Subject: Self-driving four-seat electric cart

Hello,

We run short shuttle rides for elderly residents on a hillside estate, and teach vehicle students on the same carts. We need a self-driving four-seat electric cart that a person in the left front seat can also drive. We will build 60 a year in a workshop with saws, drills and welding sets, and students will service them with hand tools. It should be a middle-priced product.

It carries four adults, 300 kg, on public roads in the class limited to 20 km/h. Fully loaded it must start on a 20 % ramp, hold its speed on 5 %, and stop from full speed within 6 m. A day is 40 km, and 12 hours on an ordinary 100 V socket must restore the charge. It lives outdoors, from -10 to 40 °C, in rain.

Please stay within 3.5 m long, 1.6 m wide over the mirrors and 2.5 m high, and below 650 kg empty for our trailer. The outer front wheel must turn within a 4 m radius. The step up to the floor may be 350 mm at most, with 100 mm of ground clearance when standing full.

The driver must always be able to brake harder than the computer does. A stop button must remove drive and set the parking brake without any software. Each seat needs a lap belt on standard 7/16-20 UNF bolts. With all seats taken, the anchorages must hold a 75 kg person at 15 g once; they may bend but not break.

Some things are fixed. We stock 145/70 R12 tyres on 12 x 4J wheels, with four M12 studs on a 100 mm circle and a 60 mm pilot. Our lidar is 103 mm across and 72 mm high, with one M6 thread in its base, and must see 15 degrees below level all round. Number plates are 330 x 165 mm with holes 210 mm apart.

Regards

**Design reasoning**

**What the hill and the passengers ask**

I size with 570 kg empty and 300 kg aboard: 870 kg, or 8.5 kN. On the 20 % ramp, with 1.5 % rolling drag, the wheels must push 8.5 × (0.196 + 0.015) = 1.8 kN. On the 256 mm tyre radius that is 460 N m. Holding speed on 5 % takes about 0.56 kN, or 142 N m.

A belted 75 kg person at 15 g pulls 11 kN forward, 5.5 kN at each of two anchors. With the belt at 45 degrees the lift is equal, so each anchor sees 7.8 kN. Both seats of a bench are loaded at once.

**Choices that set the layout**

| Question | Chosen | Alternative, and why it loses |
|---|---|---|
| Frame at the rear axle | Low main rails that kick up before the axle | Level rails over the axle: tube top 284 + 36 travel + 80 rail + 3 floor = 403 mm, above the 350 step |
| Drive | One 50 N m motor and a 16.25:1 transaxle | Two direct hub motors: each must give 230 N m with no gear to help it |
| Lidar | On a 110 mm pedestal over the roof pod | Straight on the pod: the pod's own edge cuts its view at less than 10 degrees |
| Large panels | Vacuum-formed | Injection moulding: 60 sets a year do not repay metre-wide moulds |

The main rails are 40 x 80 x 4 tube under the floor. The mat lies at 286 mm and the sill's ribs at 288. The battery sits under the front bench, between the axles, and the power electronics under the rear one.

**Traction**

The motor gives 13 N m rated and 50 peak, and turns at up to 3200 rpm. At the axle, after gear losses, that is 200 and 760 N m, against 142 and 460 needed. Top speed is 3200 / 16.25 = 197 rpm, or 19 km/h. A spring-applied brake sits on the motor shaft. To hold the loaded cart on 20 % it needs 8.5 kN × 0.196 × 0.256 m / 16.25 = 26 N m.

**Steering by hand or by wire**

A servo with a 16:1 worm turns the same column as the driver's wheel, so either can steer. One and a half turns move the rack 62 mm. Its rated 25 N m therefore gives 25 × 9.42 / 0.062 = 3.8 kN at the rack. On the 91 mm steering arms that is about 345 N m near straight ahead. Both tyres, standing with the brake on, resist with roughly 2 × 0.8 × 1.9 kN × √(0.145² / 8 + 0.085²) m = 300 N m. Near full lock the arms' lever is shorter, and the servo's 40 N m peak is needed.

Full rack travel turns the inner wheel 46 degrees and the outer 40. True rolling would want about 52 inside, so the tyres scrub at full lock. Depending on which wheel gives way, the outer one runs at a radius of 3.4 to 3.7 m.

**A brake for driver and computer**

Pedal and actuator work one lever. The actuator pulls 95 mm below the pivot and the master cylinder's piston lies 43 mm below it. A fixed current limit caps the actuator's pull at 0.5 kN, which becomes 1.1 kN on the piston. The actuator's fork is slotted: the pedal can travel further than the actuator has pulled it, up to the end of its own stroke. The circuit feeds front discs and rear drums.

**Wheels on short arms**

In front, a lower wishbone and a coil-over strut carry a yoke, in which the knuckle turns on a 16 mm kingpin. At the rear, the rigid axle is bolted to a swing arm on two dampers. One spring serves all four corners: 79 000 × 9⁴ / (8 × 61³ × 10) = 28.5 N/mm.

Each pivot bolt at the frame clamps a steel sleeve between 8 mm S355 cheeks, and acetal bushes turn on the sleeve. The cheeks are thick because braking and cornering push across their faces.

**From the belt to the frame**

Each belt end has its own 12 mm S355 anchor, welded on edge in the plane of the pull. The eye stands 40 mm behind and 30 above the middle of its tube's rear face. The root moment is 5.5 × 40 + 5.5 × 30 = 385 N m on 12 × 38² / 6 = 2890 mm³, or 133 MPa, plus 12 direct.

The anchors sit on 40 x 40 x 4 tubes. Under the front bench, 6 mm webs lead the pull down close to the main rails, and eight M10 bolts pass through sleeves in the crossmembers. The worst bolt is estimated at 15 kN; class 8.8 proves 58 mm² × 580 MPa = 33.6 kN.

**Power, stop and cables**

The pack holds 51.2 V × 130 Ah = 6.7 kWh. Forty kilometres of rolling drag, 128 N × 40 km = 1.4 kWh, take about 1.9 kWh from it after drive losses, and four hours of electronics at 0.4 kW take 1.6. The rest is for hills and starts. Charging at 12 A takes 130 / 12 = 10.8 h from empty, plus the taper.

The 12 V feeds add up to 8 + 8 + 7.5 + 5 + 19 = 47.5 A, within the converter's 60 A. With the servo at its full 360 W, or 30 A, they reach 58.5 A. The stop button breaks the feed of both the contactor coil and the inverter's enable input. Drive then goes. The spring brake falls in when the inverter's brake output, which feeds its coil, goes dead.

The main loom follows a main rail, and the roof cables climb a rear post. The phase leads hang with slack, because the motor moves with the axle.

**How the pieces are made at 60 carts a year**

| Pieces | Material | Process | What it asks of the shape |
|---|---|---|---|
| Straight frame and seat tubes | S355 | Sawn, drilled in jigs, welded | Mostly square cuts, few sections |
| Pivot plates and lugs, belt anchors, gussets | S355 | Laser-cut | Flat outlines |
| Wishbone legs and webs, pedal lever, damper lugs | S235 | Laser-cut, some bent | One thickness per piece |
| Yokes | S355 | Milled from flat bar | Kingpin holes reamed in line |
| Hubs, kingpins | C45 | Turned | Round forms |
| Floor, toe board, kick panel | Aluminium 5052 | Laser-cut, bent where needed | 3 mm, open bends |
| Sills, glazing channels | Aluminium 6063 | Sawn profile | Constant section |
| Cowl, bonnet, fenders, roof, pod | ASA | Vacuum-formed, trimmed | 3 mm wall, round edges, a way off the tool |
| Dash; deck and pedestal covers | ABS | Vacuum-formed; bent hot | Draft; simple folds |
| Bumpers | HDPE | Rotation-moulded | 5 mm wall, large radii |
| Lidar pedestal | PA12 | Sintered | No tool needed |

The transaxle, motor, rack, servo, actuator, dampers, wheels, glass, belts, sensors and power units are bought. Your workshop can saw, drill and weld; the laser-cut, bent, milled, turned, vacuum-formed, moulded and sintered pieces must be ordered from outside shops, which are still to be found.

The plastic roof grows more than its steel frame. It is screwed down in front and has 16 mm holes round the M6 rack screws, which leaves 5 mm each way. Over 1685 mm and 30 K the difference is about 4 mm.

**Building and servicing it**

1. Weld and coat the frame; set its rivet nuts.
2. Hang the rear axle and front corners; fit steering, floor and pedals.
3. Fit the power plate and battery, then bolt the front seat frame over the battery.
4. Fit the gateway board, deck and rear belts.
5. Add pillars, nose, dash, fenders, roof frame and glass.
6. Fit roof, rack and sensor pod, then seats and wheels.

The swing arm's nuts are held beside the main rails while the bolts are run in, since there is no room to do it the other way round. Brake fluid is topped up through a plugged hole in the floor. The pedestal covers come off with screws.

**Check against the brief**

| Target | Verdict |
|---|---|
| 3.5 x 1.6 x 2.5 m | Met: about 3.11 x 1.40 x 2.21 m |
| Below 650 kg empty | To be weighed: 506 kg estimated, nearer 578 if every piece comes out as drawn, which adds under 1 % to the loads above |
| 300 kg, four seats | Met in layout; benches to be load-tested |
| Public roads, 20 km/h limit | Speed met: 19 km/h; road approval is missed, as the indicators face forward only. A rear pair must be added beside the tail lamps. It needs two switched wires, and the main loom's sockets on the gateway board have one free pin, so board and loom have to be laid out anew for it |
| 20 % start, 5 % at speed | Met: 760 and 200 N m against 460 and 142 |
| Stop within 6 m | To be tested |
| 40 km; 12 h charge | To be tested: about 3.5 kWh before hills; 10.8 h plus taper |
| Turning radius 4 m | Met: 3.4 to 3.7 m |
| Step 350 mm | Met: 288 mm |
| Clearance 100 mm, full | To be measured: the brake actuator hangs at 133 mm, and springs and tyres give an estimated 25 to 30 mm under full load, which leaves little over 100 |
| Lidar view 15 degrees down | Met: about 18 at the rear roof corners |
| Driver can brake harder | Met with the current limit: the slotted fork leaves the pedal free to go further, and on its 110 mm lever a foot passes the capped pull with 0.5 kN × 95 / 110 = 430 N. Without the limit it would need 860 N to pass the actuator's rated 1 kN, and 1.3 kN to pass its 1.5 kN peak, both more than a 75 kg person weighs. Whether the computer still stops within 6 m with 0.5 kN has to be tested |
| Stop without software | Drive: met in the circuit, as the contactor opens. Parking brake: not shown, as the inverter may switch its coil by software, and its capacitors or the rolling motor can feed the coil for a while after the contactor opens; a relay on the stop button's line must break the coil's feed, unless the inverter's maker proves that the enable input does so in hardware. The parking brake's hold is to be tested |
| Belts at 15 g | To be tested by a pull on one frame |
| -10 to 40 °C, rain | Missed for charging in frost: LiFePO4 cells must not be charged below 0 °C, and the pack needs a heater, which isn't in the model yet. To be tested: the roof's holes allow about 36 K either way from assembly, and sun heats it above the air, so they must become lengthwise slots; sealing too |
| Stocked wheels, lidar, plates, belt bolts | Met |
| Middle price | Not costed: bought units and outside work are still to be priced for 60 carts a year |

These weak spots remain:

- The kick-ups under the rear bench have the least margin: an estimated 5.9 kN m against just over 7 fully plastic. They and the seat crossmembers may take a set in a crash. Main rails and kick-ups have a 4 mm wall for this reason: 3 mm would save 6 kg but carry only about 5.9 kN m, which is too close for an estimate.
- With four aboard, the rear springs stand an estimated 20 mm below their level position. That leaves about half of the 41 mm bump travel. Stiffer rear springs have to be worked out before release.
- The wiper stands at the left pillar, since from the right one it would leave the driver's half unwiped. I take the driver's eye 300 mm left of the middle, 1400 mm up and 0.7 m behind the glass. It looks straight ahead through a point 250 mm inward of the wiper's pivot and 258 above it, so √(250² + 258²) = 359 mm away, at 46 degrees. The blade clears 215 to 470 mm, from 0 to 65 degrees. At eye level that is only about 11 degrees to each side, and the whole of the passenger's half stays unwiped, as the blade ends 550 - 470 = 80 mm short of the middle. Whether this is enough must be tried before anyone drives by hand in rain; if not, a second wiper nearer the middle must be added.

The model below doesn't have the rear indicators, the pack's heater, the roof's slots or the parking brake's relay; they must be in before its release, the relay unless the inverter's maker gives the proof named above.

design.py (build123d, millimetres) builds the pieces and their assembly, and ends with product, the parts list, where each made piece names the folder of its shop programs. Its other words: bodies: what moves as one, the first standing still; joins: how the copies of a body hold; joints: a tree, each at 0 in the pose drawn; loops: pins that close a linkage; couples: gears, screws, belts and cables; followers: pushed along until they touch; rolls: how it runs on the floor; springs: their two ends; order: each copy with the way it comes from, and how far; show: about six seconds of the product at work; along: threaded on before the wire is fixed; carries: the load of its use; yearly: how many are made in a year; spec: the ratings, loads, sizes and flows of such a product; drives: what moves each axis; tools: tool points with their payload; harnesses: wires and cables with their ends, holds and runs, cut to length. Part 1 of 5:

FILE: design.py
"""Self-driving four-seat electric cart. x runs to the driver's left, y rearward from the front axle, z up from the road.

Tubes, plates and turned pieces are built round their own origin; body panels stand in these car lines, as their tools do.
Outlines are lists of corners (u, v) or (u, v, radius). Sections are (width, height, wall, corner radius).
"""
import functools
import itertools
import math

from build123d import *


SIDES = (1, -1)  # left, right
X, Y, Z = Vector(1, 0, 0), Vector(0, 1, 0), Vector(0, 0, 1)

# Wheels: 145/70 R12 tyres on 12 x 4J rims, four M12 studs on a 100 circle
WHEELBASE, TRACK = 2140, 1040
TYRE_R, TYRE_W = 256, 145
BEAD_R, LIP_R, RIM_W, LIP_W, WHEEL_OFFSET, WHEEL_PAD = 152, 166, 102, 12, 35, 14
SPOKES, TREAD_BLOCKS = 5, 36
STUD_CIRCLE, PILOT = 100, 60
AXLE_Z, HUB_X = TYRE_R, TRACK / 2 + WHEEL_OFFSET

# Frame
TUBE, RAIL, LINK = (40, 40, 3, 5), (40, 80, 4, 6), (40, 60, 3, 5)
LIGHT_TUBE, LIGHT_RAIL, BEARER = (40, 40, 2, 4), (40, 80, 3, 5), (30, 30, 2, 4)
HALF = TUBE[0] / 2
PLATE, THICK_PLATE, HEAVY_PLATE, PANEL = 5, 6, 10, 3
RIVET_NUT_HOLE, RIVET_NUT_SINK, CLINCH_HOLE = 9, 0.5, 8.7  # for M6
BEARER_X = (-390, -170, 0, 170, 390)
FRAME_Z, RAIL_X, FLOOR_X = 280, 200, 600
CROSS_Z = FRAME_Z - HALF
UNDER_Z = FRAME_Z - TUBE[1]
CROSS_Y = (355, 790, 1075, 1360, 1795)
FLOOR_Y = (CROSS_Y[0] - HALF, CROSS_Y[-1] + HALF)
FLOOR_Z = FRAME_Z + PANEL
MAIN_RAIL_Y, NOSE_Y = (130, 1900), -295
KICK_UP_Y = MAIN_RAIL_Y[1] - RAIL[1] / 2
TOWER_Y, TOWER_Z, TOWER_X = (0, 2260), 645, 525  # the two cross tubes that carry the dampers and the pillars
DECK_Z = TOWER_Z + HALF + PANEL
UPPER_RAIL_Y, UPPER_RAIL_Z = (1565, 2300), 505
BODY_TUBES = ((1585, 445), (2110, TOWER_Z), (2530, 340))  # y, z of the tubes that carry the rear body
TAIL_Y, TAIL_Z = BODY_TUBES[2]
TAIL_SLOPE = math.degrees(math.atan2(UPPER_RAIL_Z - TAIL_Z, TAIL_Y - HALF - UPPER_RAIL_Y[1]))
TAIL_RAIL_L = math.hypot(UPPER_RAIL_Z - TAIL_Z, TAIL_Y - HALF - UPPER_RAIL_Y[1])
CARRIER = (800, 80)
LUG_REACH, PIVOT_HOLE = 60, 12.3
PIVOT_CHEEK = 8
PIVOT_SLEEVE, FORK_GAP = (16, 1.9), 41  # each M12 pivot bolt clamps a steel sleeve (diameter, wall), on which the bushes turn

# Suspension
TRAVEL = 41
KINGPIN_X, KINGPIN_D, STRUT_X, ARM_Z = 435, 16, 385, 170
ARM_L = STRUT_X - RAIL_X
PIVOT_GAP, PIVOT_TUBE, BUSH_FLANGE = 150, (32, 4, 141.6), 3.8  # tube: diameter, wall, length
ARM_LEG, ARM_H = ((-22, 60), (40, 60, 10.5), (140, 23, 10.5), (ARM_L + 22, 23)), 44
KNUCKLE, KING_BUSH = (40, 40, 99.5), (20, 25, 28, 1.9)  # bush: seat, length, flange, flange thickness
YOKE_W, YOKE_JAW, YOKE_TOP, YOKE_THROAT, YOKE_BUSH = 40, 52, 72, 32, 20
BRONZE_GRIP, ACETAL_GRIP = 0.05, 0.2  # interference of the bushes in their reamed seats
ACETAL_PLAY = 0.15  # left on the sleeve once a pressed bush has closed by its interference
YOKE_EYE = (STRUT_X - KINGPIN_X, ARM_Z - AXLE_Z)
YOKE = ((18, YOKE_TOP, 3), (-68, YOKE_TOP, 3), (-68, -104, 17), (-YOKE_THROAT, -104, 17), (-YOKE_THROAT, -YOKE_TOP, 9), (18, -YOKE_TOP, 3),
        (18, -YOKE_JAW, 3), (-YOKE_THROAT, -YOKE_JAW, 9), (-YOKE_THROAT, YOKE_JAW, 9), (18, YOKE_JAW, 3))
STRUT_STUD, STRUT_PITCH, STRUT_STUD_L = 24, 1.5, 22  # the strut's foot holds the yoke upright
STRUT_TOP_Z, DAMPER_TOP_Z, DAMPER_FOOT_Z = 595, TOWER_Z - HALF - LUG_REACH, 240
SPRING = dict(wire=9, outer=70, active_coils=10, free_length=214, fitted_length=170)
SPRING_DROP = 35  # from a damper's top eye to its upper spring seat
SWING_X, SWING_Y, SWING_Z, SWING_END = 340, CROSS_Y[3], UNDER_Z - LUG_REACH, 2290

# Front hub, along its axis from the wheel's mounting face; bearings 6205
BEARING = (25, 52, 15)
BEARING_AT = (-68, -18)
KNUCKLE_FACE = KINGPIN_X + KNUCKLE[0] / 2 - HUB_X
CALIPER_PLATE, DISC_R, DISC_AT, DISC_T, DISC_HAT = 8, 100, -50, 8, 5
SPINDLE = ((0, KNUCKLE_FACE + 1), (9.9, KNUCKLE_FACE + 1), (9.9, KNUCKLE_FACE + CALIPER_PLATE), (16.5, KNUCKLE_FACE + CALIPER_PLATE), (16.5, BEARING_AT[0]),
           (12.5, BEARING_AT[0]), (12.5, -4.5), (12, -4), (10, -4), (10, 13), (9, 14), (0, 14))
HUB_OUTSIDE = ((33, BEARING_AT[0]), (34, BEARING_AT[0] + 1), (34, -15), (63, -15), (63, -DISC_HAT), (PILOT / 2, -DISC_HAT), (PILOT / 2, 7), (PILOT / 2 - 1, 8))
HUB_SEAT_R = (BEARING[1] - 0.016) / 2  # N7
HUB_INSIDE = ((26.5, 8), (HUB_SEAT_R, 7.5), (HUB_SEAT_R, BEARING_AT[1]), (23, BEARING_AT[1]), (23, BEARING_AT[0] + BEARING[2]), (HUB_SEAT_R, BEARING_AT[0] + BEARING[2]),
              (HUB_SEAT_R, BEARING_AT[0] + 0.5), (26.5, BEARING_AT[0]))
SPACER = (32, 3, BEARING_AT[1] - BEARING_AT[0] - BEARING[2])
KINGPIN_HEAD = (24, 8)
KINGPIN = ((7.98, 0), (7.98, 2 * YOKE_TOP - 4), (7.48, 2 * YOKE_TOP - 3.5), (6, 2 * YOKE_TOP - 3.5), (6, 161), (5, 162), (0, 162))

# Steering
COLUMN_RAKE, STEERING_WHEEL_R, STEERING_LOCK = 35, 175, 540
COLUMN_UP, COLUMN_BACK = Z.rotate(Axis.X, -COLUMN_RAKE), Y.rotate(Axis.X, -COLUMN_RAKE)
STEERING_WHEEL_AT, COLUMN_L = Vector(250, 420, 1040), 420
COLUMN = Plane(STEERING_WHEEL_AT - COLUMN_UP * COLUMN_L, X, COLUMN_UP)
RACK_Y, RACK_Z, RACK_END, RACK_TRAVEL, RACK_CASE, PINION_X = -70, 315, 185, 62, 85, 60
STEERING_ARM, ARM_SPLAY, STEERING_ARM_Z, STEERING_ARM_T = 91, 10, 278, 16
PINION = Plane(Vector(PINION_X, RACK_Y, RACK_Z) + COLUMN_BACK * 18, X, COLUMN_UP)
CROSS_DROP, CROSS_RISE, SPLINE = 77, 85, 17  # 17 mm serrated shaft ends, drawn with a flat
UPPER_CROSS, LOWER_CROSS = COLUMN.origin - COLUMN_UP * CROSS_DROP, PINION.origin + COLUMN_UP * CROSS_RISE
SHAFT_WAY = (UPPER_CROSS - LOWER_CROSS).normalized()
YOKE_PIN = COLUMN_UP.cross(SHAFT_WAY).normalized()
SHAFT_PIN = SHAFT_WAY.cross(YOKE_PIN)
BELLOWS_L = RACK_END - 17 - RACK_CASE

# Drive: pitch radii of the two stages, and where their shafts lie from the rear axle (y, z)
GEARS = ((15, 60), (19.2, 78))
RATIO = GEARS[0][1] / GEARS[0][0] * GEARS[1][1] / GEARS[1][0]
MOTOR_AT, LAYSHAFT_AT = (-136, 63), (-61.5, 76)
GEARCASE_X, MOTOR_D, MOTOR_END = (-160, -40), 170, 190
AXLE = Plane((0, WHEELBASE, AXLE_Z), Y, X)  # its x and y are the cart's y and z
MOTOR = Plane(AXLE.from_local_coords(MOTOR_AT), Y, X)

# Service brake
PEDAL_X, PEDAL_Y, PEDAL_Z, PEDAL_T = 270, 450, 255, 10
BRAKE_PLATE_X, MASTER_Z, ACTUATOR_Z, BRAKE_STROKE = 246, 212, 160, 30
PEDAL_BOSS = (24, PIVOT_SLEEVE[0] + 0.1, FORK_GAP - 0.6)
PEDAL_TOP, PEDAL_TILT = (30, 185), 45
RETURN_SPRING = dict(wire=1.8, outer=20, active_coils=9, free_length=60, fitted_length=42)
MASTER_Y = 520
FILLER, FILLER_HOLE = (PEDAL_X + 4, MASTER_Y + 60), 50

# Nose. Rows: z, half width, front y, rear y, corner, bow of the front
COWL_Z, COWL_END = 405, 150
COWL_ROWS = ((370, 606, -362, 420, 150, 62), (420, 604, -354, 385, 150, 62), (475, 602, -335, 345, 150, 62), (535, 600, -303, 290, 150, 62),
             (590, 598, -262, 215, 145, 58), (628, 594, -208, 140, 125, 45), (654, 584, -148, 70, 85, 24), (668, 560, -108, 28, 56, 10), (676, 535, -84, 4, 36, 4))
FRONT_ARCH = ((-292, 385), (-175, 545, 220), (-40, 582, 220), (145, 582, 70), (262, 400, 300), (300, 230))
COWL_NOTCH = ((522, 18, 5), (522, -126, 10), (571, -126, 10), (571, 260))  # round a pillar
BONNET_GAP, BONNET_TILT = 0.1, 45
BONNET_EDGE = ((218, -291, 543, 25), (312, -317, 478, 40), (470, -282, 482, 90), (528, -205, 575, 150), (512, -114, 670, 12))  # x, y, z, radius
LAMP_POCKET_Y, LAMP_POCKET = -196, ((316, 522, 30), (476, 530, 46), (484, 720, 14), (296, 720, 14))
HEADLAMP_X, HEADLAMP_Z, HEADLAMP_D = 372, 575, 88
NECK, NECK_L = 24, 16  # lamps and cameras are held by a hollow M24 x 1.5 neck and its nut
BUMPER_WALL, BUMPER_TOP = 5, ((-600, 0), (-325, 0, 20), (-290, -16, 20))
FRONT_BUMPER, FRONT_BUMPER_Z = ((300, -440, 300), (540, -358), (566, -268), (480, NOSE_Y - PLATE, 40)), (212, 400)
REAR_BUMPER, REAR_BUMPER_Z = (1000, 110), (235, 425)
BUMPER_TUCK_Z, BUMPER_TUCK = 335, (20, 38)  # below this height the front corners and the ends lean in by these angles
NUMBER_PLATE, PLATE_HOLES, NUMBER_PLATE_Z = (330, 165, 1), 210, (288, 330)  # Japanese medium plate

# Floor, dash and rear body
SILL = ((562, 283), (562, 286), (606, 286), (608, 288), (614, 288), (616, 286), (624, 286), (626, 288), (632, 288), (634, 286), (648, 286), (656, 282), (660, 274),
        (660, 212), (650, 200), (625, 200), (625, 203), (648.5, 203), (657, 213), (657, 273), (653.5, 280), (647, 283))
SILL_SCREW_X = 580
TOE_BOARD_X, TOE_POST_Z, COVER_R = 562, 600, 30
DASH_Z, DASH_KNEE = 790, 215
DASH_PLAN = ((520, -60, 50), (TOE_BOARD_X, 70, 200), (TOE_BOARD_X, FLOOR_Y[0], 50))
DASH_PROFILE = ((-100, 685), (-8, DASH_Z, 60), (DASH_KNEE, DASH_Z, 60), (DASH_KNEE + 150, DASH_Z - 150 * math.tan(math.radians(COLUMN_RAKE))))
DASH_FACE = Plane(Vector(0, DASH_KNEE, DASH_Z) + COLUMN_BACK * 70, X, COLUMN_UP)
STAY_X, STAY_T, STAY_SCREW_Y = (-430, -190, 50, 430, 135), 6, (64, 108)
SWITCH_X = {"Stop button": 100, "Key switch": -10, "Selector": -70, "Light switch": -130}
TABLE, TABLE_SIZE = Plane((-70, 170, 914), X, Z.rotate(Axis.X, 10)), (360, 250, 9)
BOARD, BOARD_SIZE, BOARD_HOLES, STANDOFF = Plane((-310, HALF + STAY_T + 10, 708), -X, Y), (170, 96, 1.6), (160, 86), 10
BOARD_PLATE, HOOD_WALL = (STAY_X[1] - STAY_X[0] + 30, 106, 2), 2
PEDESTAL_X, SEAT_LEG_X = 450, 400
FENDER_X, FENDER_EDGE, FENDER_Z = (505, 597), 32, FLOOR_Z + 2 * PANEL
FENDER = ((1478, 200, 45), (2600, 200, 45), (2600, 400, 70), (2510, 465, 300), (2365, 600, 150), (2335, 705, 45), (2065, 705, 45), (2012, 583, 25), (1566, 583, 50), (1500, 440, 250))
REAR_ARCH = ((1800, 240), (1858, 478, 200), (2000, 596, 200), (2235, 596, 250), (2415, 480, 200), (2500, 240))
ARCH_TRIM, ARCH_LAP, MUD_FLAP = (28, 10), 20, ((2412, 440), (2450, 205, 10), (2530, 205, 25), (2520, 310, 200))
KICK_PANEL = ((1503, FLOOR_Z + 1), (1563.5, 415, 26.5), (1563.5, 555, 26.5), (1590, 581))
SPLASH_GUARD = ((RAIL_X + HALF + PANEL / 2, KICK_UP_Y + 25), (RAIL_X + HALF + PANEL / 2, FLOOR_Y[1] + 3, 21.5), (FENDER_X[0] - 2, FLOOR_Y[1] + 3))
GUARD_SCREW_Z, GUARD_H = (320, UPPER_RAIL_Z), 330
REAR_DECK = ((2005, 588), (2065, DECK_Z - 1.5, 21.5), (2315, DECK_Z - 1.5, 21.5), (2350, 535, 21.5), (2552, 415))

# Seats
SEAT_PITCH, SEAT_Z, SEAT_X, SEAT_TAB_X = 880, 585, 531, 470
ROWS = (0, SEAT_PITCH)
SEAT_TUBE_Y = CROSS_Y[1:3]
CUSHION, CUSHION_Y = (1054, 405, 125, 75, 42), 910  # width, depth, height, corner, edge
FRONT_PAD, FRONT_PAD_X = (360, 210, 70, 55, 28), 315
REAR_PAD, BACKREST_Z = (1060, 235, 80, 55, 32), 962
PLY, VINYL = 12, 1
RAIL_TUBE, GRAB_TUBE, BEND_R = (28, 2.5), (22, 3), 60
HIP_X = SEAT_X + THICK_PLATE + RAIL_TUBE[0] / 2
POST_Y, HIP_Z, POST_TOPS, GRAB_Z = 1195, 880, (935, 1085), 1090
HIP_RAIL = ((935, 560), (875, HIP_Z - 15, BEND_R), (1060, HIP_Z, BEND_R), (POST_Y - 7, HIP_Z))
BACK_POST = ((1050, 560), (POST_Y, 800, BEND_R))
GRAB_RAIL = ((-HIP_X, 860), (-HIP_X, GRAB_Z, BEND_R), (HIP_X, GRAB_Z, BEND_R), (HIP_X, 860))
BAR_Y = (POST_Y + GRAB_TUBE[0] / 2, POST_Y + SEAT_PITCH + RAIL_TUBE[0] / 2)
SEAT_WEB_X, SEAT_WEB_ARCH, SEAT_BOLT_PITCH = 288, (75, 490, 50), 50  # the arch: half width, height, radius
SEAT_FOOT_Z = FLOOR_Z + HEAVY_PLATE

# Lap belts, anchored behind and below the hips
BELT_TUBE, BELT_X = (40, 40, 4, 6), (125, 490)  # the outer faces of a buckle's anchor and of a retractor's
ANCHOR_T, ANCHOR_EYE, ANCHOR_RIM = 12, (40, 30), 17  # the eye lies so far behind and above the middle of the tube's rear face
BELT_BOLT, BELT_PITCH, BELT_BOLT_L, BELT_BOLT_HEAD = 11.11, 1.27, 19, (15.9, 7.1)  # 7/16-20 UNF x 3/4, the belt anchorage thread of UN R14
BELT_EYE, BELT_STEEL = 11.7, 4
RETRACTOR, RETRACTOR_RISE, BUCKLE, BUCKLE_RISE = (60, 62, 62), 24, (22, 44, 65), 85  # x, y, z of each, and how far it stands over its bolt
WEBBING, FOLD_R, BELT_LEAN, TONGUE_Z = (47, 2), 13, 20, (712, 757)
HOOK_SCREW_Z, HOOK_Z, HOOK_D, HOOK_L = 912, 880, 24, 60

# Pillars, windshield and roof
PILLAR, PILLAR_X = (30, 60, 2, 5), 550
SCREEN_RAKE, POST_RAKE = 25, -2
SCREEN = Plane((0, -80, DECK_Z), X, -Y.rotate(Axis.X, -SCREEN_RAKE))  # through the pillars' middle; its y runs up them
POSTS = Plane((0, TOWER_Y[1], DECK_Z), X, -Y.rotate(Axis.X, -POST_RAKE))
CRUSH_SLEEVE = 5  # so much wider than its bolt is the hole in the near wall of a tube; the sleeve stands on the far wall
PILLAR_SPAN, POST_SPAN, PILLAR_BOLTS = (-90, 1010), (-110, 1128), (-66, -30)
GLASS_T, GLASS_AT, PANES = 5, 12, ((4, 524), (532, 996))
BOND_LINE = 1  # polyurethane on both faces of a pane; a rib along the inner lip spaces the glass
CHANNEL = ((0, -4), (20, -4), (20, 0), (18, 0), (18, -BOND_LINE), (4, -BOND_LINE), (4, GLASS_T + BOND_LINE), (20, GLASS_T + BOND_LINE), (20, GLASS_T + 4), (0, GLASS_T + 4))
MIDDLE_BAR = ((-13, -4), (13, -4), (13, 0), (11, 0), (11, -BOND_LINE), (2, -BOND_LINE), (2, GLASS_T + BOND_LINE), (13, GLASS_T + BOND_LINE), (13, GLASS_T + 4),
              (-13, GLASS_T + 4), (-13, GLASS_T + BOND_LINE), (-2, GLASS_T + BOND_LINE), (-2, -BOND_LINE), (-11, -BOND_LINE), (-11, 0), (-13, 0))
SCREEN_X = PILLAR_X - PILLAR[0] / 2
ROOF_Z, ROOF_X, ROOF_SLOPE, ROOF_KNEE, ROOF_EDGE = 1828, 606, 19, 833, 42
ROOF_TILT, ROOF_L = 4.4, 2115
ROOF_RIM = Plane((0, 278, 1583), X, Z.rotate(Axis.X, ROOF_TILT))
ROOF_SKIRT = ((315, 1560), (470, 1648, 500), (790, 1716, 900), (2300, 1746, 300), (2420, 1735))
BOW = (30, 30, 3, 4)
ROOF_RAIL_X, ROOF_RAIL_Z, ROOF_RAIL_KNEE, ROOF_RAIL_R = SCREEN_X - BOW[0] / 2, ROOF_Z - PANEL - 1.5 * BOW[1], 841, 600
ROOF_RAIL_BACK = 8
BOW_RUN, CURTAIN_BAR_RUN = (-380, 510, 1310), 1455  # along the roof rails from their knee
RACK_BAR, RACK_X, RACK_SPAN, RACK_FOOT, POD_BAR_Y = (30, 20, 2), 450, (900, 2280), 10, (1290, 1660)
POD_BAR_X = RACK_X + 25
POD_Y, POD_FLOOR, POD_RIM, POD_TOP, POD_DRAFT = 1475, ROOF_Z + RACK_FOOT + 2 * RACK_BAR[1], 1898, 2008, 8
POD_PLAN, POD_LAP = ((245, -420, 100), (400, -275, 100), (400, 285, 100), (245, 420, 100)), 6
POD_PROFILE = ((-450, 1990), (-250, POD_TOP, 900), (250, POD_TOP, 900), (450, 1990))
LIDAR_PEDESTAL, LIDAR_CAP, LIDAR, LIDAR_SCREWS = (196, 146, 110), (150, 20), (103, 72), 120
ROOF_CABLE, LIDAR_CABLE = (-310, 1580), (0, -30)
CURTAIN_R, CURTAIN_PINCH, CURTAIN_OUT, CURTAIN_DROP = 44, 33, 75, 122
STRAP_RUN = (-305, -10, 200, 550, 925, 1190)
REAR_CURTAIN_Y, REAR_CURTAIN_Z, REAR_CURTAIN_X, REAR_STRAP_X = 2312, 1530, 640, (-420, -135, 135, 420)
FILM = 1
ZIP = ((458, 1600), (448, 1505, 200), (385, 1370, 500), (360, 900, 2000), (350, 300))
FLAP = ((172, 606, 10), (343, 682), (343, 335), (290, 335), (250, 470, 300))
WIPER_SWEEP = 65
MIRROR, MIRROR_AT = (125, 175, 40), (638, 100, 885)
MONITOR, MONITOR_AT = (530, 310, 32), (-155, 462, 1450)
DISPLAY_FACE = Vector(45, 150, 273)  # from the stalk's foot; it leaves room for fingers round the steering wheel's rim

# Electrics
BATTERY, BATTERY_Y = (560, 235, 245), sum(SEAT_TUBE_Y) / 2
POWER_PLATE, POWER_Y = (960, 195, 8), 1712.5
POWER_Z = FLOOR_Z + POWER_PLATE[2]
TERMINAL_Y, TERMINAL_Z, BUS_PITCH, BUS_X = 1655, POWER_Z + 75, 70, (110, 220)
PHASE_X, PHASE_Y, MINUS_X, FUSE_IN_X = (0, 50, 100), 1765, 50, 360
MOTOR_STUD_R = MOTOR_D / 2 + 12
BOX, BOX_Y = (600, 200, 150), 2190
BOX_Z = DECK_Z + PANEL
FOOT_T = 5
UNITS = {  # centre of the base; length, depth, height; the two screws lie at +- this offset
    "Charger": ((-360, POWER_Y - 10, POWER_Z), (210, 130, 80), (80, 74)),
    "Converter": ((-170, POWER_Y, POWER_Z), (120, 140, 70), (-52, 80)),
    "Inverter": ((20, POWER_Y, POWER_Z), (220, 150, 60), (95, 85)),
    "Contactor": ((200, TERMINAL_Y + 25, POWER_Z), (66, 80, 62), (20, 50)),
    "Main fuse": ((325, TERMINAL_Y + 10, POWER_Z), (100, 50, 62), (30, 35)),
    "Computer": ((130, BOX_Y, BOX_Z), (240, 140, 90), (100, 78)),
    "Router": ((-150, BOX_Y, BOX_Z), (90, 130, 45), (25, 74)),
}
FLOOR_GROMMETS, GROMMET = ((395, BATTERY_Y), (250, 1570), (-370, BATTERY_Y), (-280, 1550), (-110, 1550)), 36
DECK_GROMMET = (-60, BOX_Y + 20)
ANTENNA, ANTENNA_AT = (50, 14), Vector(-430, BOX_Y - 45, DECK_Z)
SMA_JACK, SMA_AT = (6.35, 10), (-40, 25)  # the router's SMA socket: diameter and length; along its side and up it
GNSS_AT = Vector(200, 1790, POD_FLOOR + PANEL)  # the satellite antenna, under the plastic cover and clear of the pod's metal bridge
GNSS_JACK = Vector(30, 60, 20)  # its SMA socket on the back of the sensor hub
BOARD_PINS = {  # the nets of the gateway board's sockets, from pin 1 on
    "J1": ("VBAT", "GND"),
    "J2": ("COIL", "CANH", "TAIL", "SAFE", "CANL", "+12A"),
    "J3": ("+12A", "SAFE", "STOP", "KEY", "FORWARD", "REVERSE", "LIGHTS", "WAKE", None, None, "GND", "GND", "GND", None, "GND", "WAKE_BACK"),
    "J4": ("HEAD", "HEAD", "TURN_L", "TURN_R", "HORN", "WIPER", *["+12V"] * 6),
    "J5": ("PEDAL", "+5V", "CANH", "CANH", "CANH", "+12A", "WAKE", None, "GND", "CANL", "CANL", "CANL", "GND", "WAKE_BACK"),
    "J6": ("+12A", "CANH", "GND", "CANL")}
BOARD_SOCKETS, BOARD_FUSE = dict(zip(BOARD_PINS, ((70, -30), (66, 28), (-62, 28), (-62, -28), (14, -28), (-14, 30)))), (70, -10)
INLET, INLET_CUT = Plane((-400, KICK_PANEL[1][0] - PANEL / 2, 505), X, -Y), (27.5, 32, 2)  # IEC 60320 C14, snap-in
INLET_PINS = {"L": (7, 3), "PE": (0, 7), "N": (-7, 3)}
EARTH_STUD = Vector(-460, BODY_TUBES[0][0], BODY_TUBES[0][1] + HALF)


# ---------------------------------------------------------------- outlines and features

def trail(corners, closed=False):
    """Lines through the corners, with an arc at each that has a radius."""
    points, spans = [Vector(c[0], c[1]) for c in corners], []
    for k, (corner, p) in enumerate(zip(corners, points)):
        if len(corner) < 3 or corner[2] <= 0:
            spans.append((p,))
            continue
        a, b = (points[k - 1] - p).normalized(), (points[(k + 1) % len(points)] - p).normalized()
        half, r = math.radians(a.get_angle(b)) / 2, corner[2]
        spans.append((p + a * (r / math.tan(half)), p + (a + b).normalized() * (r / math.sin(half) - r), p + b * (r / math.tan(half))))
    edges = []
    for span, after in zip(spans, spans[1:] + [spans[0] if closed else None]):
        if len(span) == 3:
            edges.append(Edge.make_three_point_arc(*span))
        if after and (after[0] - span[-1]).length > 1e-6:
            edges.append(Edge.make_line(span[-1], after[0]))
    return Wire(edges)


def anticlockwise(corners):
    corners = list(corners)
    return corners if sum(a[0] * b[1] - a[1] * b[0] for a, b in zip(corners, corners[1:] + corners[:1])) > 0 else corners[::-1]


def shifted(corners, by, closed=False):
    """The parallel line, so far to the left."""
    points, out = [Vector(c[0], c[1]) for c in corners], []
    for k, (corner, p) in enumerate(zip(corners, points)):
        a, b = (p - points[k - 1]).normalized(), (points[(k + 1) % len(points)] - p).normalized()
        if not closed:
            a, b = (b if k == 0 else a), (a if k == len(points) - 1 else b)
        q = p + Z.cross(a + b) * (by / (1 + a.dot(b)))
        out.append((q.X, q.Y, *(r - by * math.copysign(1, a.cross(b).Z) for r in corner[2:])))
    return out


def outline(corners, inset=0):
    return Face(trail(shifted(anticlockwise(corners), inset, True), True))


def strip(line, width):
    """The outline of a band along a line: the section of a bent sheet."""
    return shifted(line, width / 2) + shifted(line, -width / 2)[::-1]


def mirrored(corners):
    return [(-c[0], *c[1:]) for c in corners[::-1]]


def both_halves(half):
    return [*half, *mirrored(half)]


def rectangle(u0, u1, v0, v1, r=0):
    return [(u, v, r) if r else (u, v) for u, v in ((u0, v0), (u1, v0), (u1, v1), (u0, v1))]


def centred(width, height, r=0):
    return rectangle(-width / 2, width / 2, -height / 2, height / 2, r)


def side_view(x=0):
    return Plane.YZ.offset(x)


def front_view(y=0):
    return Plane.XZ.offset(-y)


def level(z=0):
    return Plane.XY.offset(z)


def pad(corners, start, end, plane=Plane.XY, mode=Mode.ADD, taper=0):
    """Extrudes an outline between two heights over a plane."""
    extrude(plane.offset(start) * outline(corners), amount=end - start, dir=plane.z_dir, taper=taper, mode=mode)


def rod(a, b, d, mode=Mode.ADD):
    way = Vector(b) - Vector(a)
    add(Solid.make_cylinder(d / 2, way.length, Plane(Vector(a), z_dir=way)), mode=mode)


def boss(d, start, end, at=(0, 0), mode=Mode.ADD):
    rod((*at, start), (*at, end), d, mode)


def bore(d, start, end, at=(0, 0)):
    boss(d, start, end, at, Mode.SUBTRACT)


def hexagon(flats, start, end, at=(0, 0), mode=Mode.ADD):
    pad([(at[0] + u, at[1] + v) for u, v in circle_of(flats / math.sqrt(3), 6)], start, end, mode=mode)


def circle_of(r, count, first=0):
    return [(r * math.cos(a), r * math.sin(a)) for a in (math.radians(first + 360 * k / count) for k in range(count))]


def turned(corners, mode=Mode.ADD):
    """Revolves an outline of (radius, z) about z."""
    revolve(Plane.XZ * outline(corners), Axis.Z, mode=mode)


def sleeve(outer, inner, start, end):
    turned(rectangle(inner / 2, outer / 2, start, end))


def box_tube(section, start, end, bevels=(0, 0)):
    """A length of box section along z; a bevel leans that end's cut about x."""
    width, height, wall, r = section
    pad(centred(width, height, r), start - height, end + height)
    pad(centred(width - 2 * wall, height - 2 * wall, max(r - wall, 0)), start - height, end + height, mode=Mode.SUBTRACT)
    for z, bevel, keep in zip((start, end), bevels, (Keep.TOP, Keep.BOTTOM)):
        split(bisect_by=Plane((0, 0, z), X, Z.rotate(Axis.X, bevel)), keep=keep)


def drill(seats, d, depth, piece=None, above=1):
    """Holes under the seats. These stand in car lines, and are taken over to the first copy of the piece named."""
    back = PLACES[piece][0].inverse() if piece else Location()
    add([Solid.make_cylinder(d / 2, depth + above, s.offset(-depth)).moved(back) for s in seats], mode=Mode.SUBTRACT)


def sharp_edges(part):
    def sharp(edge):
        first, second = (face.normal_at(edge @ 0.5) for face in part.faces() if any(edge.is_same(e) for e in face.edges()))
        return first.dot(second) < 0.999
    return part.edges().filter_by(sharp)


def crowned(plan, profile, draft, edge, wall=0, base=Plane.XY):
    """A drafted body on a plan, topped by a side profile, its top edge rounded; with a wall, the room inside it."""
    top = shifted(profile, -wall)
    below = 25
    with BuildPart() as body:
        grown = outline(plan, wall / math.cos(math.radians(draft)) - below * math.tan(math.radians(draft)))
        extrude(base.offset(-below) * grown, amount=max(c[1] for c in top) - base.origin.Z + below + 10, taper=draft)
        pad([*top, (top[-1][0], 3000), (top[0][0], 3000)], -1000, 1000, side_view(), Mode.SUBTRACT)
        crown = side_view() * trail(top)
        on_crown = [f for f in body.faces() if all(crown.distance_to((0, v.Y, v.Z)) < 0.01 for v in f.vertices())]
        edges = [e for f in on_crown for e in f.edges()]
        fillet([e for e in edges if sum(e.is_same(other) for other in edges) == 1], edge - wall)
    return body.part


def dome(plan, height, draft, edge, wall=0, base=Plane.XY, below=0):
    """A drafted body with a flat top and a rounded edge; with a wall, the room inside it."""
    with BuildPart() as body:
        grown = outline(plan, wall / math.cos(math.radians(draft)) - below * math.tan(math.radians(draft)))
        extrude(base.offset(-below) * grown, amount=height + below - wall, taper=draft)
        fillet(body.faces().sort_by(Axis(base.origin, base.z_dir))[-1].edges(), edge - wall)
    return body.part


def smoothed(points, closed):
    """Twice as many points, on the smooth curve that the given ones steer."""
    cage = [points[-1], *points, *points[:2]] if closed else [points[0] * 2 - points[1], *points, points[-1] * 2 - points[-2]]
    out = [p for a, b, c, d in zip(cage, cage[1:], cage[2:], cage[3:]) for p in ((a + b * 4 + c) / 6, (a + b * 23 + c * 23 + d) / 48)]
    return out if closed else [*out, points[-1]]


@functools.cache
def nose(wall=0):
    """The nose, lofted through its rows; its surface lies so far under the cowl's outside."""
    cages = []
    for z, w, front, rear, corner, bow in COWL_ROWS:
        half = [(0.2 * w, front), (w - 1.9 * corner, front + 0.25 * bow), (w - corner, front + 0.55 * bow), (w, front + bow), (w, front + bow + 0.8 * corner),
                (w, rear - 0.4 * corner), (w, rear), (w - corner, rear), (0.3 * w, rear)]
        cages.append(smoothed([Vector(x, y, z) for x, y in both_halves(half)], True))
    rings = list(zip(*(smoothed(column, False) for column in zip(*cages))))
    wires = []
    for j, ring in enumerate(rings):
        points = []
        for k, p in enumerate(ring):
            up = rings[min(j + 1, len(rings) - 1)][k] - rings[max(j - 1, 0)][k]
            q = p - ((ring[(k + 1) % len(ring)] - p).normalized() + (p - ring[k - 1]).normalized()).cross(up).normalized() * wall
            points.append(q + up * ((p.Z - q.Z) / up.Z) if j in (0, len(rings) - 1) else q)
        back = len(points) // 2 - 1
        wires.append(Wire([Edge.make_spline(points[back:] + points[:back], periodic=True, parameters=list(range(len(points) + 1)))]))
    return Solid.make_loft(wires)


# ---------------------------------------------------------------- where things stand

def seat(at, out, across=None):
    """The face that a screw's head, a lamp or a socket bears on; z points out of the work."""
    return Plane(origin=Vector(at), x_dir=across, z_dir=Vector(out))


def stand(at, along=Z, across=X):
    """The place of a piece whose z runs along and whose x runs across."""
    return Plane(Vector(at), across, along).location


def on(plane, x, y, z=0):
    return plane.from_local_coords((x, y, z))


def hub(side, y=0):
    """A wheel's mounting face: z outward, x rearward."""
    return Plane((side * HUB_X, y, AXLE_Z), Y, X * side)


def roof_rail_at(run, x=0):
    """The roof rails' middle line, so far behind their knee: y along them, z up from them."""
    reach = ROOF_RAIL_R * math.tan(math.radians(ROOF_SLOPE / 2))
    held = max(-reach, min(reach, run))
    angle = ROOF_SLOPE * (reach - held) / (2 * reach)
    up = Z.rotate(Axis.X, angle)
    return Plane(Vector(x, ROOF_RAIL_KNEE + reach, ROOF_RAIL_Z - ROOF_RAIL_R) + up * ROOF_RAIL_R + Y.rotate(Axis.X, angle) * (run - held), X, up)


def roof_rail_line():
    """Up the pillar, along the roof's slope, and level to the rear."""
    slope, start = roof_rail_at(-200), on(SCREEN, 0, 880, -ROOF_RAIL_BACK)
    corner = start + SCREEN.y_dir * ((slope.origin - start).dot(slope.z_dir) / SCREEN.y_dir.dot(slope.z_dir))
    return (start.Y, start.Z), (corner.Y, corner.Z, 100), (ROOF_RAIL_KNEE, ROOF_RAIL_Z, ROOF_RAIL_R), (ROOF_RAIL_KNEE + CURTAIN_BAR_RUN + 20, ROOF_RAIL_Z)


def pod_wall(x, y, out):
    """A camera's seat on the pod's leaning wall, over that point of its rim."""
    lean = math.radians(POD_DRAFT)
    return seat(Vector(x, POD_Y + y, POD_RIM) + (Z * math.cos(lean) - out * math.sin(lean)) * 27, out * math.cos(lean) + Z * math.sin(lean), Z.cross(out))


HUBS = [hub(s, y) for y in (0, WHEELBASE) for s in SIDES]
STUDS = circle_of(STUD_CIRCLE / 2, 4, 45)
BALLS = [(Vector(s * RACK_END, RACK_Y, RACK_Z), Vector(s * (KINGPIN_X + ARM_SPLAY), -STEERING_ARM, RACK_Z)) for s in SIDES]
DAMPER_TOPS = [Vector(s * STRUT_X, 0, STRUT_TOP_Z) for s in SIDES] + [Vector(s * SWING_X, TOWER_Y[1], DAMPER_TOP_Z) for s in SIDES]
PIVOTS = [Plane((s * RAIL_X, 0, ARM_Z), X, Y) for s in SIDES] + [Plane((s * SWING_X, SWING_Y, SWING_Z), Y, X * s) for s in SIDES]
PEDAL = Plane((PEDAL_X, PEDAL_Y, PEDAL_Z), Y, X)
TREAD = Plane(on(PEDAL, *PEDAL_TOP), X, Z.rotate(Axis.X, -PEDAL_TILT))
ACCELERATOR = Plane((90, 530, FLOOR_Z), X, Z)
PEDAL_LEAD = on(ACCELERATOR, 0, -70)
WIPER = Plane(on(SCREEN, PILLAR_X, 550, PILLAR[1] / 2), X, SCREEN.z_dir)
BONNET = Plane((0, -500, 800), X, Z.rotate(Axis.X, BONNET_TILT))
CARRIERS = [Plane((0, NOSE_Y, CROSS_Z), X, -Y), Plane((0, TAIL_Y + HALF, TAIL_Z), -X, Y)]
NUMBER_PLATES = [Plane((0, FRONT_BUMPER[0][1], NUMBER_PLATE_Z[0]), X, -Y), Plane((0, TAIL_Y + HALF + PLATE + REAR_BUMPER[1], NUMBER_PLATE_Z[1]), -X, Y)]
DECK_SLOPE = (Vector(0, *REAR_DECK[3][:2]) - Vector(0, *REAR_DECK[2][:2])).normalized()
TAIL_LAMPS = [seat(Vector(s * 400, *REAR_DECK[2][:2]) + DECK_SLOPE * 60, X.cross(DECK_SLOPE), X).offset(PANEL / 2) for s in SIDES]
HEADLAMPS = [seat((s * HEADLAMP_X, LAMP_POCKET_Y, HEADLAMP_Z), -Y, X * s) for s in SIDES]
FRONT_CAMERA = pod_wall(0, POD_PLAN[0][1], -Y)
SIDE_CAMERAS = [pod_wall(s * POD_PLAN[1][0], y, X * s) for s in SIDES for y in (-195, 215)]
NECKS = [*HEADLAMPS, *TAIL_LAMPS, FRONT_CAMERA, *SIDE_CAMERAS]
SWITCHES = {name: Plane(on(DASH_FACE, x, 0), X, COLUMN_UP) for name, x in SWITCH_X.items()}
BOWS = [roof_rail_at(run).offset(BOW[1]) for run in BOW_RUN]
CURTAIN_BAR = roof_rail_at(CURTAIN_BAR_RUN)
DISPLAY = Plane((STAY_X[4], sum(STAY_SCREW_Y) / 2, DASH_Z), X, Z)
DISPLAY_LEAD = on(DISPLAY, -26, 0)
BELT_Y, BELT_Z = SEAT_TUBE_Y[1] + HALF + ANCHOR_EYE[0], SEAT_Z - HALF + ANCHOR_EYE[1]
BUCKLES, RETRACTORS = ([seat((s * x, row + BELT_Y, BELT_Z), X * s, Y) for row in ROWS for s in SIDES] for x in BELT_X)
FLARE = Plane((PEDESTAL_X, 870, 362), Y, X)
MONITOR_X = [MONITOR_AT[0] + s * 100 for s in SIDES]  # VESA 200 x 100
ARCH_SCREWS = ((1836, 346), (2120, 586), (2452, 346))
PEDESTAL_FACES = ((SEAT_TUBE_Y[0] - HALF - PANEL, -Y), (SEAT_TUBE_Y[1] + HALF + PANEL, Y))
LIDAR_Z = POD_TOP + LIDAR_PEDESTAL[2] + LIDAR_CAP[1]

SCREWS = {  # standard, thread, length; every machine screw without a lock nut goes in with thread locker
    "Pivot bolt": ("ISO4017", 12, 190), "Axle bolt": ("ISO4017", 12, 90), "Eye bolt": ("ISO4017", 12, 70), "Roof bolt": ("ISO4017", 8, 70),
    "Seat bolt": ("ISO4017", 10, 70), "Rack bolt": ("ISO4017", 8, 55), "Flange bolt": ("ISO4017", 8, 20), "Lock bolt": ("ISO4017", 8, 12), "Pillar screw": ("ISO7380", 8, 40),
    "Rail screw": ("ISO7380", 6, 50), "Long screw": ("ISO7380", 6, 45), "Post screw": ("ISO7380", 6, 40), "Foot screw": ("ISO7380", 6, 25),
    "Plate screw": ("ISO7380", 6, 16), "Unit screw": ("ISO7380", 6, 12), "Panel screw": ("ISO7380-2", 6, 20), "Short panel screw": ("ISO7380-2", 6, 12),
    "Pedestal screw": ("ISO4762", 6, 140), "Board screw": ("ISO7380", 3, 6), "Pad screw": ("TAPPING", 4.8, 22), "Trim screw": ("TAPPING", 4.8, 13)}
FASTENINGS = {  # screw, its seats, and the grip if it takes a lock nut
    "wishbones": ("Pivot bolt", [seat(on(p, 0, 0, -PIVOT_GAP / 2 - PIVOT_CHEEK), -Y) for p in PIVOTS[:2]], PIVOT_GAP + 2 * PIVOT_CHEEK),
    "swing arm": ("Pivot bolt", [p.offset(PIVOT_GAP / 2 + PIVOT_CHEEK) for p in PIVOTS[2:]], PIVOT_GAP + 2 * PIVOT_CHEEK),
    "axle": ("Axle bolt", [seat((s * SWING_X, WHEELBASE + y, SWING_Z + 40), Z) for s in SIDES for y in (-50, 50)], 70),
    "yokes": ("Eye bolt", [seat((s * STRUT_X, -FORK_GAP / 2 - PLATE, ARM_Z), -Y) for s in SIDES], FORK_GAP + 2 * PLATE),
    "pedal": ("Eye bolt", [seat((BRAKE_PLATE_X + FORK_GAP + THICK_PLATE, PEDAL_Y, PEDAL_Z), X)], FORK_GAP + 2 * THICK_PLATE),
    "struts": ("Eye bolt", [seat(p - Y * 25, -Y) for p in DAMPER_TOPS[:2]], 50),
    "dampers": ("Eye bolt", [seat((s * (SWING_X + 25), TOWER_Y[1], z), X * s) for s in SIDES for z in (DAMPER_TOP_Z, DAMPER_FOOT_Z)], 50),
    "motor": ("Flange bolt", [seat(on(MOTOR, u, v, GEARCASE_X[1] + 8), X) for u, v in circle_of(98, 4, 20)]),
    "calipers": ("Flange bolt", [seat(on(h, 85, v, KNUCKLE_FACE), -h.z_dir) for h in HUBS[:2] for v in (-22, 22)]),
    "column": ("Flange bolt", [seat(on(COLUMN, u, v, 10), COLUMN_UP) for u, v in ((-53, -53), (53, -53), (-53, 53))]),
    "rack": ("Rack bolt", [seat((s * 55, RACK_Y + 6, UNDER_Z), -Z) for s in SIDES]),
    "joint yokes": ("Lock bolt", [seat(p + COLUMN_UP * (39 * s) + YOKE_PIN * 19, YOKE_PIN) for p, s in ((UPPER_CROSS, 1), (LOWER_CROSS, -1))]),
    "bus bars": ("Lock bolt", [seat((x + step, TERMINAL_Y, TERMINAL_Z + PANEL), Z) for x in BUS_X for step in (0, BUS_PITCH)]),
    "master cylinder": ("Plate screw", [seat((BRAKE_PLATE_X + 8, y, 250), X) for y in (535, 625)]),
    "actuator": ("Plate screw", [seat((BRAKE_PLATE_X + 8, y, 205), X) for y in (670, 740)]),
    "guide sensor": ("Foot screw", [seat((s * RAIL_X, -200, UNDER_Z - 8), -Z) for s in SIDES]),
    "horn": ("Panel screw", [seat((-RAIL_X, -160, FRAME_Z + 4), Z)]),
    "sills": ("Panel screw", [seat((s * SILL_SCREW_X, y, FLOOR_Z + PANEL), Z) for s in SIDES for y in CROSS_Y]),
    "battery": ("Foot screw", [seat((s * 120, y, FLOOR_Z + FOOT_T), Z) for s in SIDES for y in SEAT_TUBE_Y]),
    "seat feet": ("Seat bolt", [seat((s * (SEAT_WEB_X + t * SEAT_BOLT_PITCH / 2), y, SEAT_FOOT_Z), Z) for y in SEAT_TUBE_Y for s in SIDES for t in SIDES], SEAT_FOOT_Z - UNDER_Z),
    "power plate": ("Foot screw", [seat((s * 355, CROSS_Y[-1], POWER_Z), Z) for s in SIDES]),
    "accelerator": ("Plate screw", [seat(on(ACCELERATOR, s * 45, -40, FOOT_T), Z) for s in SIDES], FOOT_T + PANEL),
    "toe board": ("Panel screw", [seat((s * x, FLOOR_Y[0] - PANEL, CROSS_Z), -Y) for s in SIDES for x in (110, 480)]),
    "toe posts": ("Panel screw", [seat((s * RAIL_X, FLOOR_Y[0], TOE_POST_Z - 25), Y) for s in SIDES]),
    "board plate": ("Short panel screw", [seat((x, HALF + STAY_T + BOARD_PLATE[2] + HOOD_WALL, z), Y) for x in STAY_X[:2] for z in (680, 735)]),
    "cowl": ("Panel screw", [seat((x, 0, DECK_Z), Z) for x in (-480, -120, 120, 480)]),
    "dash": ("Short panel screw", [seat((x, y, DASH_Z), Z) for x in STAY_X[::3] for y in STAY_SCREW_Y]),
    "table legs": ("Plate screw", [seat((x, y, DASH_Z + THICK_PLATE), Z) for x in STAY_X[1:3] for y in STAY_SCREW_Y]),
    "table": ("Plate screw", [seat(on(TABLE, x - TABLE.origin.X, y, TABLE_SIZE[2]), TABLE.z_dir) for x in STAY_X[1:3] for y in (0, 70)]),
    "pedestal": ("Panel screw", [seat((s * SEAT_LEG_X, y, z), out) for y, out in PEDESTAL_FACES for s in SIDES for z in (330, 510)]),
    "kick panel": ("Panel screw", [seat((x, BODY_TUBES[0][0] - HALF - PANEL, BODY_TUBES[0][1]), -Y) for x in (-440, -120, 120, 440)]),
    "splash guards": ("Panel screw", [seat((s * (RAIL_X + HALF + PANEL), KICK_UP_Y, z), X * s) for s in SIDES for z in GUARD_SCREW_Z]),
    "fenders": ("Short panel screw", [seat((s * FENDER_X[1], y, z), X * s) for s in SIDES for y, z in BODY_TUBES]),
    "deck": ("Panel screw", [seat((s * 480, y, DECK_Z), Z) for s in SIDES for y in (BODY_TUBES[1][0], TOWER_Y[1])]),
    "roof": ("Panel screw", [seat(on(BOWS[0], s * RACK_X, 0, BOW[1] / 2 + PANEL), BOWS[0].z_dir) for s in SIDES]),
    "box cover": ("Unit screw", [seat((s * 230, BOX_Y + t * (BOX[1] / 2 + 2), DECK_Z + 22), Y * t) for s in SIDES for t in SIDES]),
    "seat tabs": ("Panel screw", [seat((s * SEAT_TAB_X, row + SEAT_TUBE_Y[0] - HALF - PANEL, SEAT_Z - HALF), -Y) for row in ROWS for s in SIDES]),
    "monitor hangers": ("Panel screw", [seat(on(BOWS[0], x, 0, -BOW[1] / 2 - PLATE), -BOWS[0].z_dir) for x in MONITOR_X]),
    "monitor": ("Unit screw", [seat((x, MONITOR_AT[1] - PLATE, MONITOR_AT[2] + z), -Y) for x in MONITOR_X for z in (-50, 50)]),
    "inside mirror": ("Panel screw", [seat(on(BOWS[0], 260, 0, -BOW[1] / 2 - FOOT_T), -BOWS[0].z_dir)]),
    "pod": ("Plate screw", [seat((s * 150, y, POD_FLOOR + 2 * PANEL), Z) for s in SIDES for y in POD_BAR_Y]),
    "sensor hub": ("Plate screw", [seat((s * 60, POD_BAR_Y[0], POD_FLOOR + PANEL + FOOT_T), Z) for s in SIDES]),
    "lidar": ("Plate screw", [seat((0, POD_Y, LIDAR_Z - 9), -Z)]),
    "lidar cap": ("Pedestal screw", [seat((u, POD_Y + v, LIDAR_Z - 7), Z) for u, v in circle_of(LIDAR_SCREWS / 2, 3, 90)]),
    "rack rails": ("Rail screw", [seat((s * RACK_X, b.origin.Y, POD_FLOOR - RACK_BAR[1]), Z) for s in SIDES for b in BOWS[1:3]]),
    "pod bars": ("Post screw", [seat((s * RACK_X, y, POD_FLOOR), Z) for s in SIDES for y in POD_BAR_Y]),
    "grab rail": ("Post screw", [seat((s * HIP_X, POST_Y + 17, HOOK_SCREW_Z), Y) for s in SIDES], 31),
    "rear hooks": ("Post screw", [seat((s * HIP_X, POST_Y + SEAT_PITCH + 17, HOOK_SCREW_Z), Y) for s in SIDES], 31),
    "front bar": ("Post screw", [seat((s * HIP_X, BAR_Y[0] + HEAVY_PLATE, BACKREST_Z), Y) for s in SIDES], HEAVY_PLATE + GRAB_TUBE[0]),
    "rear bar": ("Long screw", [seat((s * HIP_X, BAR_Y[1] + HEAVY_PLATE, BACKREST_Z), Y) for s in SIDES], HEAVY_PLATE + RAIL_TUBE[0]),
    "pillars": ("Pillar screw", [seat(on(SCREEN, s * (PILLAR_X + 15), v), X * s) for s in SIDES for v in PILLAR_BOLTS]),
    "posts": ("Pillar screw", [seat(on(POSTS, s * (PILLAR_X + 15), v), X * s) for s in SIDES for v in (-90, -23)]),
    "roof frame": ("Roof bolt", [seat(on(p, s * (PILLAR_X + 15), v, -back), X * s) for s in SIDES
                                 for p, v, back in ((SCREEN, 900, ROOF_RAIL_BACK), (SCREEN, 950, ROOF_RAIL_BACK), (POSTS, 1112, 0))], 60),
    "board": ("Board screw", [seat(on(BOARD, u * BOARD_HOLES[0] / 2, t * BOARD_HOLES[1] / 2, BOARD_SIZE[2]), Y) for u in (-1, 0, 1) for t in SIDES]),
    "front bumper": ("Foot screw", [seat(on(CARRIERS[0], s * u, v), Y) for s in SIDES for u, v in ((110, -30), (340, 30))]),
    "rear bumper": ("Foot screw", [seat(on(CARRIERS[1], s * u, v), -Y) for s in SIDES for u, v in ((110, -30), (340, 30))]),
    "number plates": ("Panel screw", [seat(on(p, s * PLATE_HOLES / 2, 52, NUMBER_PLATE[2]), p.z_dir) for p in NUMBER_PLATES for s in SIDES]),
    "arch trims": ("Panel screw", [seat((s * (FENDER_X[1] + ARCH_TRIM[1]), y, z), X * s) for s in SIDES for y, z in ARCH_SCREWS], ARCH_TRIM[1] + PANEL),
    "front pads": ("Pad screw", [seat((s * FRONT_PAD_X + u, BAR_Y[0] + HEAVY_PLATE, BACKREST_Z), Y) for s in SIDES for u in (-120, 120)]),
    "rear pad": ("Pad screw", [seat((s * FRONT_PAD_X + u, BAR_Y[1] + HEAVY_PLATE, BACKREST_Z), Y) for s in SIDES for u in (-120, 120)]),
    "mirrors": ("Trim screw", [seat(on(SCREEN, s * (PILLAR_X + 19), v), X * s) for s in SIDES for v in (14, 58)]),
    "wiper": ("Trim screw", [seat(on(WIPER, 0, v, FOOT_T), WIPER.z_dir) for v in (-38, 38)]),
    "display": ("Plate screw", [seat((STAY_X[4], y, DASH_Z + FOOT_T), Z) for y in STAY_SCREW_Y]),
    "flare": ("Plate screw", [seat(on(FLARE, u, 26, PANEL), X) for u in (-35, 35)], 2 * PANEL),
    "cushions": ("Trim screw", [seat((s * SEAT_TAB_X + u, row + SEAT_TUBE_Y[0] - HALF - 24, SEAT_Z - PANEL), -Z) for row in ROWS for s in SIDES for u in (-13, 13)]),

    "quarter curtains": ("Trim screw", [seat(on(SCREEN, s * (PILLAR_X + 17), v, -22), X * s) for s in SIDES for v in (130, 480, 830)]),
    **{name: ("Foot screw" if z == BOX_Z else "Unit screw", [seat((x + s * u, y + s * v, z + FOOT_T), Z) for s in SIDES]) for name, ((x, y, z), _, (u, v)) in UNITS.items()}}
RIVETED = {  # fastenings that go into rivet nuts: what the screw clamps, and the copies that hold the nuts, in turn
    "guide sensor": (8, "Front rail-2", "Front rail-1"), "horn": (4, "Front rail-1"), "toe board": (PANEL, "Front crossmember-1"), "toe posts": (PANEL, "Toe post-1", "Toe post-2"),
    "sills": (2 * PANEL, "Front crossmember-1", "Seat crossmember-1", "Seat crossmember-2", "Crossmember-1", "Crossmember-2"),
    "battery": (FOOT_T + PANEL, "Seat crossmember-1", "Seat crossmember-2"), "power plate": (POWER_PLATE[2] + PANEL, "Crossmember-2"),
    "cowl": (PANEL, "Front tower tube-1"), "kick panel": (PANEL, "Kick tube-1"), "splash guards": (PANEL, "Kick-up-1", "Upper rail-1", "Kick-up-2", "Upper rail-2"),
    "deck": (PANEL, "Deck tube-1", "Rear tower tube-1"), **{name: (FOOT_T + 2 * PANEL, "Rear tower tube-1", "Deck tube-1") for name in ("Computer", "Router")},
    "pedestal": (PANEL, *(f"Seat leg-{k // 2 + 1}" for k in range(8))), "seat tabs": (PANEL, *["Seat tube-1"] * 2, *["Seat tube-2"] * 2),
    "monitor hangers": (PLATE, "Front bow-1"), "inside mirror": (FOOT_T, "Front bow-1"), "roof": (PANEL, "Front bow-1"),
    "rack rails": (RACK_BAR[1] + RACK_FOOT + PANEL, "Roof bow-1", "Roof bow-2"),
    "front bumper": (PLATE, "Front bumper-1"), "rear bumper": (PLATE, "Rear bumper-1"), "number plates": (NUMBER_PLATE[2], *["Front bumper-1"] * 2, *["Rear bumper-1"] * 2)}
RIVET_NUTS = {"Rivet nut": [], "Bumper nut": []}  # the copy that holds each, and its seat; the kick-ups' thick wall takes the bumpers' kind
for _name, (_grip, *_hosts) in RIVETED.items():
    for _seat, _host in zip(FASTENINGS[_name][1], itertools.cycle(_hosts)):
        RIVET_NUTS["Bumper nut" if "bumper" in _host or "Kick-up" in _host else "Rivet nut"].append((_host, _seat.offset(-_grip)))


def seats(*names):
    return [s for name in names for s in FASTENINGS[name][1]]


def nut_seats(name):
    return [seat(s.offset(-grip).origin, -s.z_dir) for grip in FASTENINGS[name][2:] for s in seats(name)]


def nut_for(screw):
    return f"Lock nut M{SCREWS[screw][1]}"


def unit_face(name, out, along, height=28):
    """A socket's copy, place and way out on one side of a cased unit."""
    at, (length, depth, _), _ = UNITS[name]
    return f"{name}-1", Vector(at) + Vector(out.X * length, out.Y * depth) / 2 + socket_row(out) * along + Z * height, out


def socket_row(out):
    return Y if abs(out.X) > 0.7 else X


LUG_T = 2  # a cable lug under its nut
TERMINAL_STUDS = [("Motor stator", on(MOTOR, 0, MOTOR_STUD_R, x)) for x in PHASE_X] + [("Inverter", Vector(x, PHASE_Y, TERMINAL_Z)) for x in PHASE_X] + [
    ("Inverter", Vector(MINUS_X, TERMINAL_Y, TERMINAL_Z)), ("Main fuse", Vector(FUSE_IN_X, TERMINAL_Y, TERMINAL_Z)), ("Earth stud", EARTH_STUD + Z * PANEL)]
SENSOR_HUB_AT = Vector(0, POD_BAR_Y[0], POD_FLOOR + PANEL)
HUB_PORTS = [Vector(x, POD_BAR_Y[0] - 60, POD_FLOOR + z) for z in (25, 52) for x in (-26, 0, 26)]
SOCKET_RISE = 6
SOCKET_SIZES = {"SB175": (55, 26), "Deutsch 2": (11, 16), "Deutsch 4": (15.5, 16), "Deutsch 6": (20, 16), "Deutsch 12": (33.5, 16), "RJ45": (13.5, 13), "XT90": (21, 10)}
SOCKETS = {  # on bought units: kind, copy, the middle of its foot, the way out
    "battery": ("SB175", "Battery-1", Vector(BATTERY[0] / 2, BATTERY_Y, 440), X),
    "pack": ("Deutsch 6", "Battery-1", Vector(-BATTERY[0] / 2, BATTERY_Y, 440), -X),
    "charger": ("Deutsch 4", *unit_face("Charger", -Y, 40, 45)),
    "status": ("Deutsch 2", *unit_face("Charger", -Y, 80, 45)),
    "feed": ("Deutsch 2", *unit_face("Converter", -Y, -38, 42)),
    "outlets": ("Deutsch 12", *unit_face("Converter", -Y, -4, 42)),
    "heavy": ("XT90", *unit_face("Converter", -Y, 34, 42)),
    "inverter": ("Deutsch 6", *unit_face("Inverter", -Y, -70, 42)),
    "feedback": ("Deutsch 6", *unit_face("Inverter", Y, -70)),
    "coil": ("Deutsch 2", *unit_face("Contactor", -Y, 10, 42)),
    "encoder": ("Deutsch 6", "Parking brake-1", on(MOTOR, 0, 0, MOTOR_END + 52), X),
    "assist": ("XT90", "Steering unit-1", on(COLUMN, -125, 18, 29), -X),
    "steering": ("Deutsch 2", "Steering unit-1", on(COLUMN, -125, -16, 29), -X),
    "actuator": ("Deutsch 4", "Brake actuator-1", Vector(PEDAL_X + 48, PEDAL_Y + 305, ACTUATOR_Z), Y),
    "brake": ("Deutsch 2", "Master cylinder-1", Vector(PEDAL_X + 18, MASTER_Y + 100, MASTER_Z), X),
    "guide": ("Deutsch 4", "Guide sensor-1", Vector(-130, -200, UNDER_Z), Z),
    "computer": ("Deutsch 4", *unit_face("Computer", -X, 35, 60)),
    "lan": ("RJ45", *unit_face("Computer", -X, -40, 62)),
    "port1": ("RJ45", "Router-1", Vector(UNITS["Router"][0]) + Vector(0, -45, UNITS["Router"][1][2]), Z),
    "port2": ("RJ45", *unit_face("Router", -X, 15, 25)),
    "port3": ("RJ45", *unit_face("Router", -X, -15, 25)),
    "router": ("Deutsch 2", *unit_face("Router", Z, 0, UNITS["Router"][1][2])),
    "monitor": ("RJ45", "Monitor-1", Vector(MONITOR_AT) + Vector(-200, 0, 110), -Y),
    **{name: ("RJ45", "Sensor hub-1", at, -Y) for name, at in zip(("uplink", "cam4", "cam2", "cam3", "cam0", "cam1"), HUB_PORTS)},
    "scan": ("RJ45", "Sensor hub-1", Vector(0, POD_BAR_Y[0] + 60, POD_FLOOR + 40), Y)}
TIE_MOUNT = (19, 5)
TIE_MOUNTS = {  # the copy that it sticks to, where, the way out of that face, and the way that the cable runs
    "feedback": ("Kick-up-1", (RAIL_X, MAIN_RAIL_Y[1], 262), Y, X), "loom": ("Main rail-2", (HALF - RAIL_X, 240, 210), X, Y),
    "column": ("Front tower tube-1", (-60, HALF, TOWER_Z), Y, X), "left hose": ("Main rail-1", (RAIL_X + HALF, 250, 220), X, Y),
    **{name: ("Main rail-1", (RAIL_X, y, UNDER_Z), Z, X) for name, y in (("actuator", 860), ("left line", 940), ("right line", 980))},
    **{f"hose {k + 1}": (f"Front rail-{2 - k}", (s * RAIL_X, 280, FRAME_Z), Z, X) for k, s in enumerate(SIDES)},
    **{f"tail {k + 1}": (f"Riser-{k + 3}", (s * RAIL_X, TOWER_Y[1] - HALF, 605), -Y, X) for k, s in enumerate(SIDES)},
    **{f"lamp {k + 1}": ("Front tower tube-1", (x, -HALF, TOWER_Z), -Y, X) for k, x in enumerate((450, 280, 0, -450))},
    "lamp 5": ("Front tower tube-1", (-250, 0, TOWER_Z - HALF), -Z, Y),
    "deck": ("Rear deck-1", (-380, BOX_Y, DECK_Z), Z, X)}
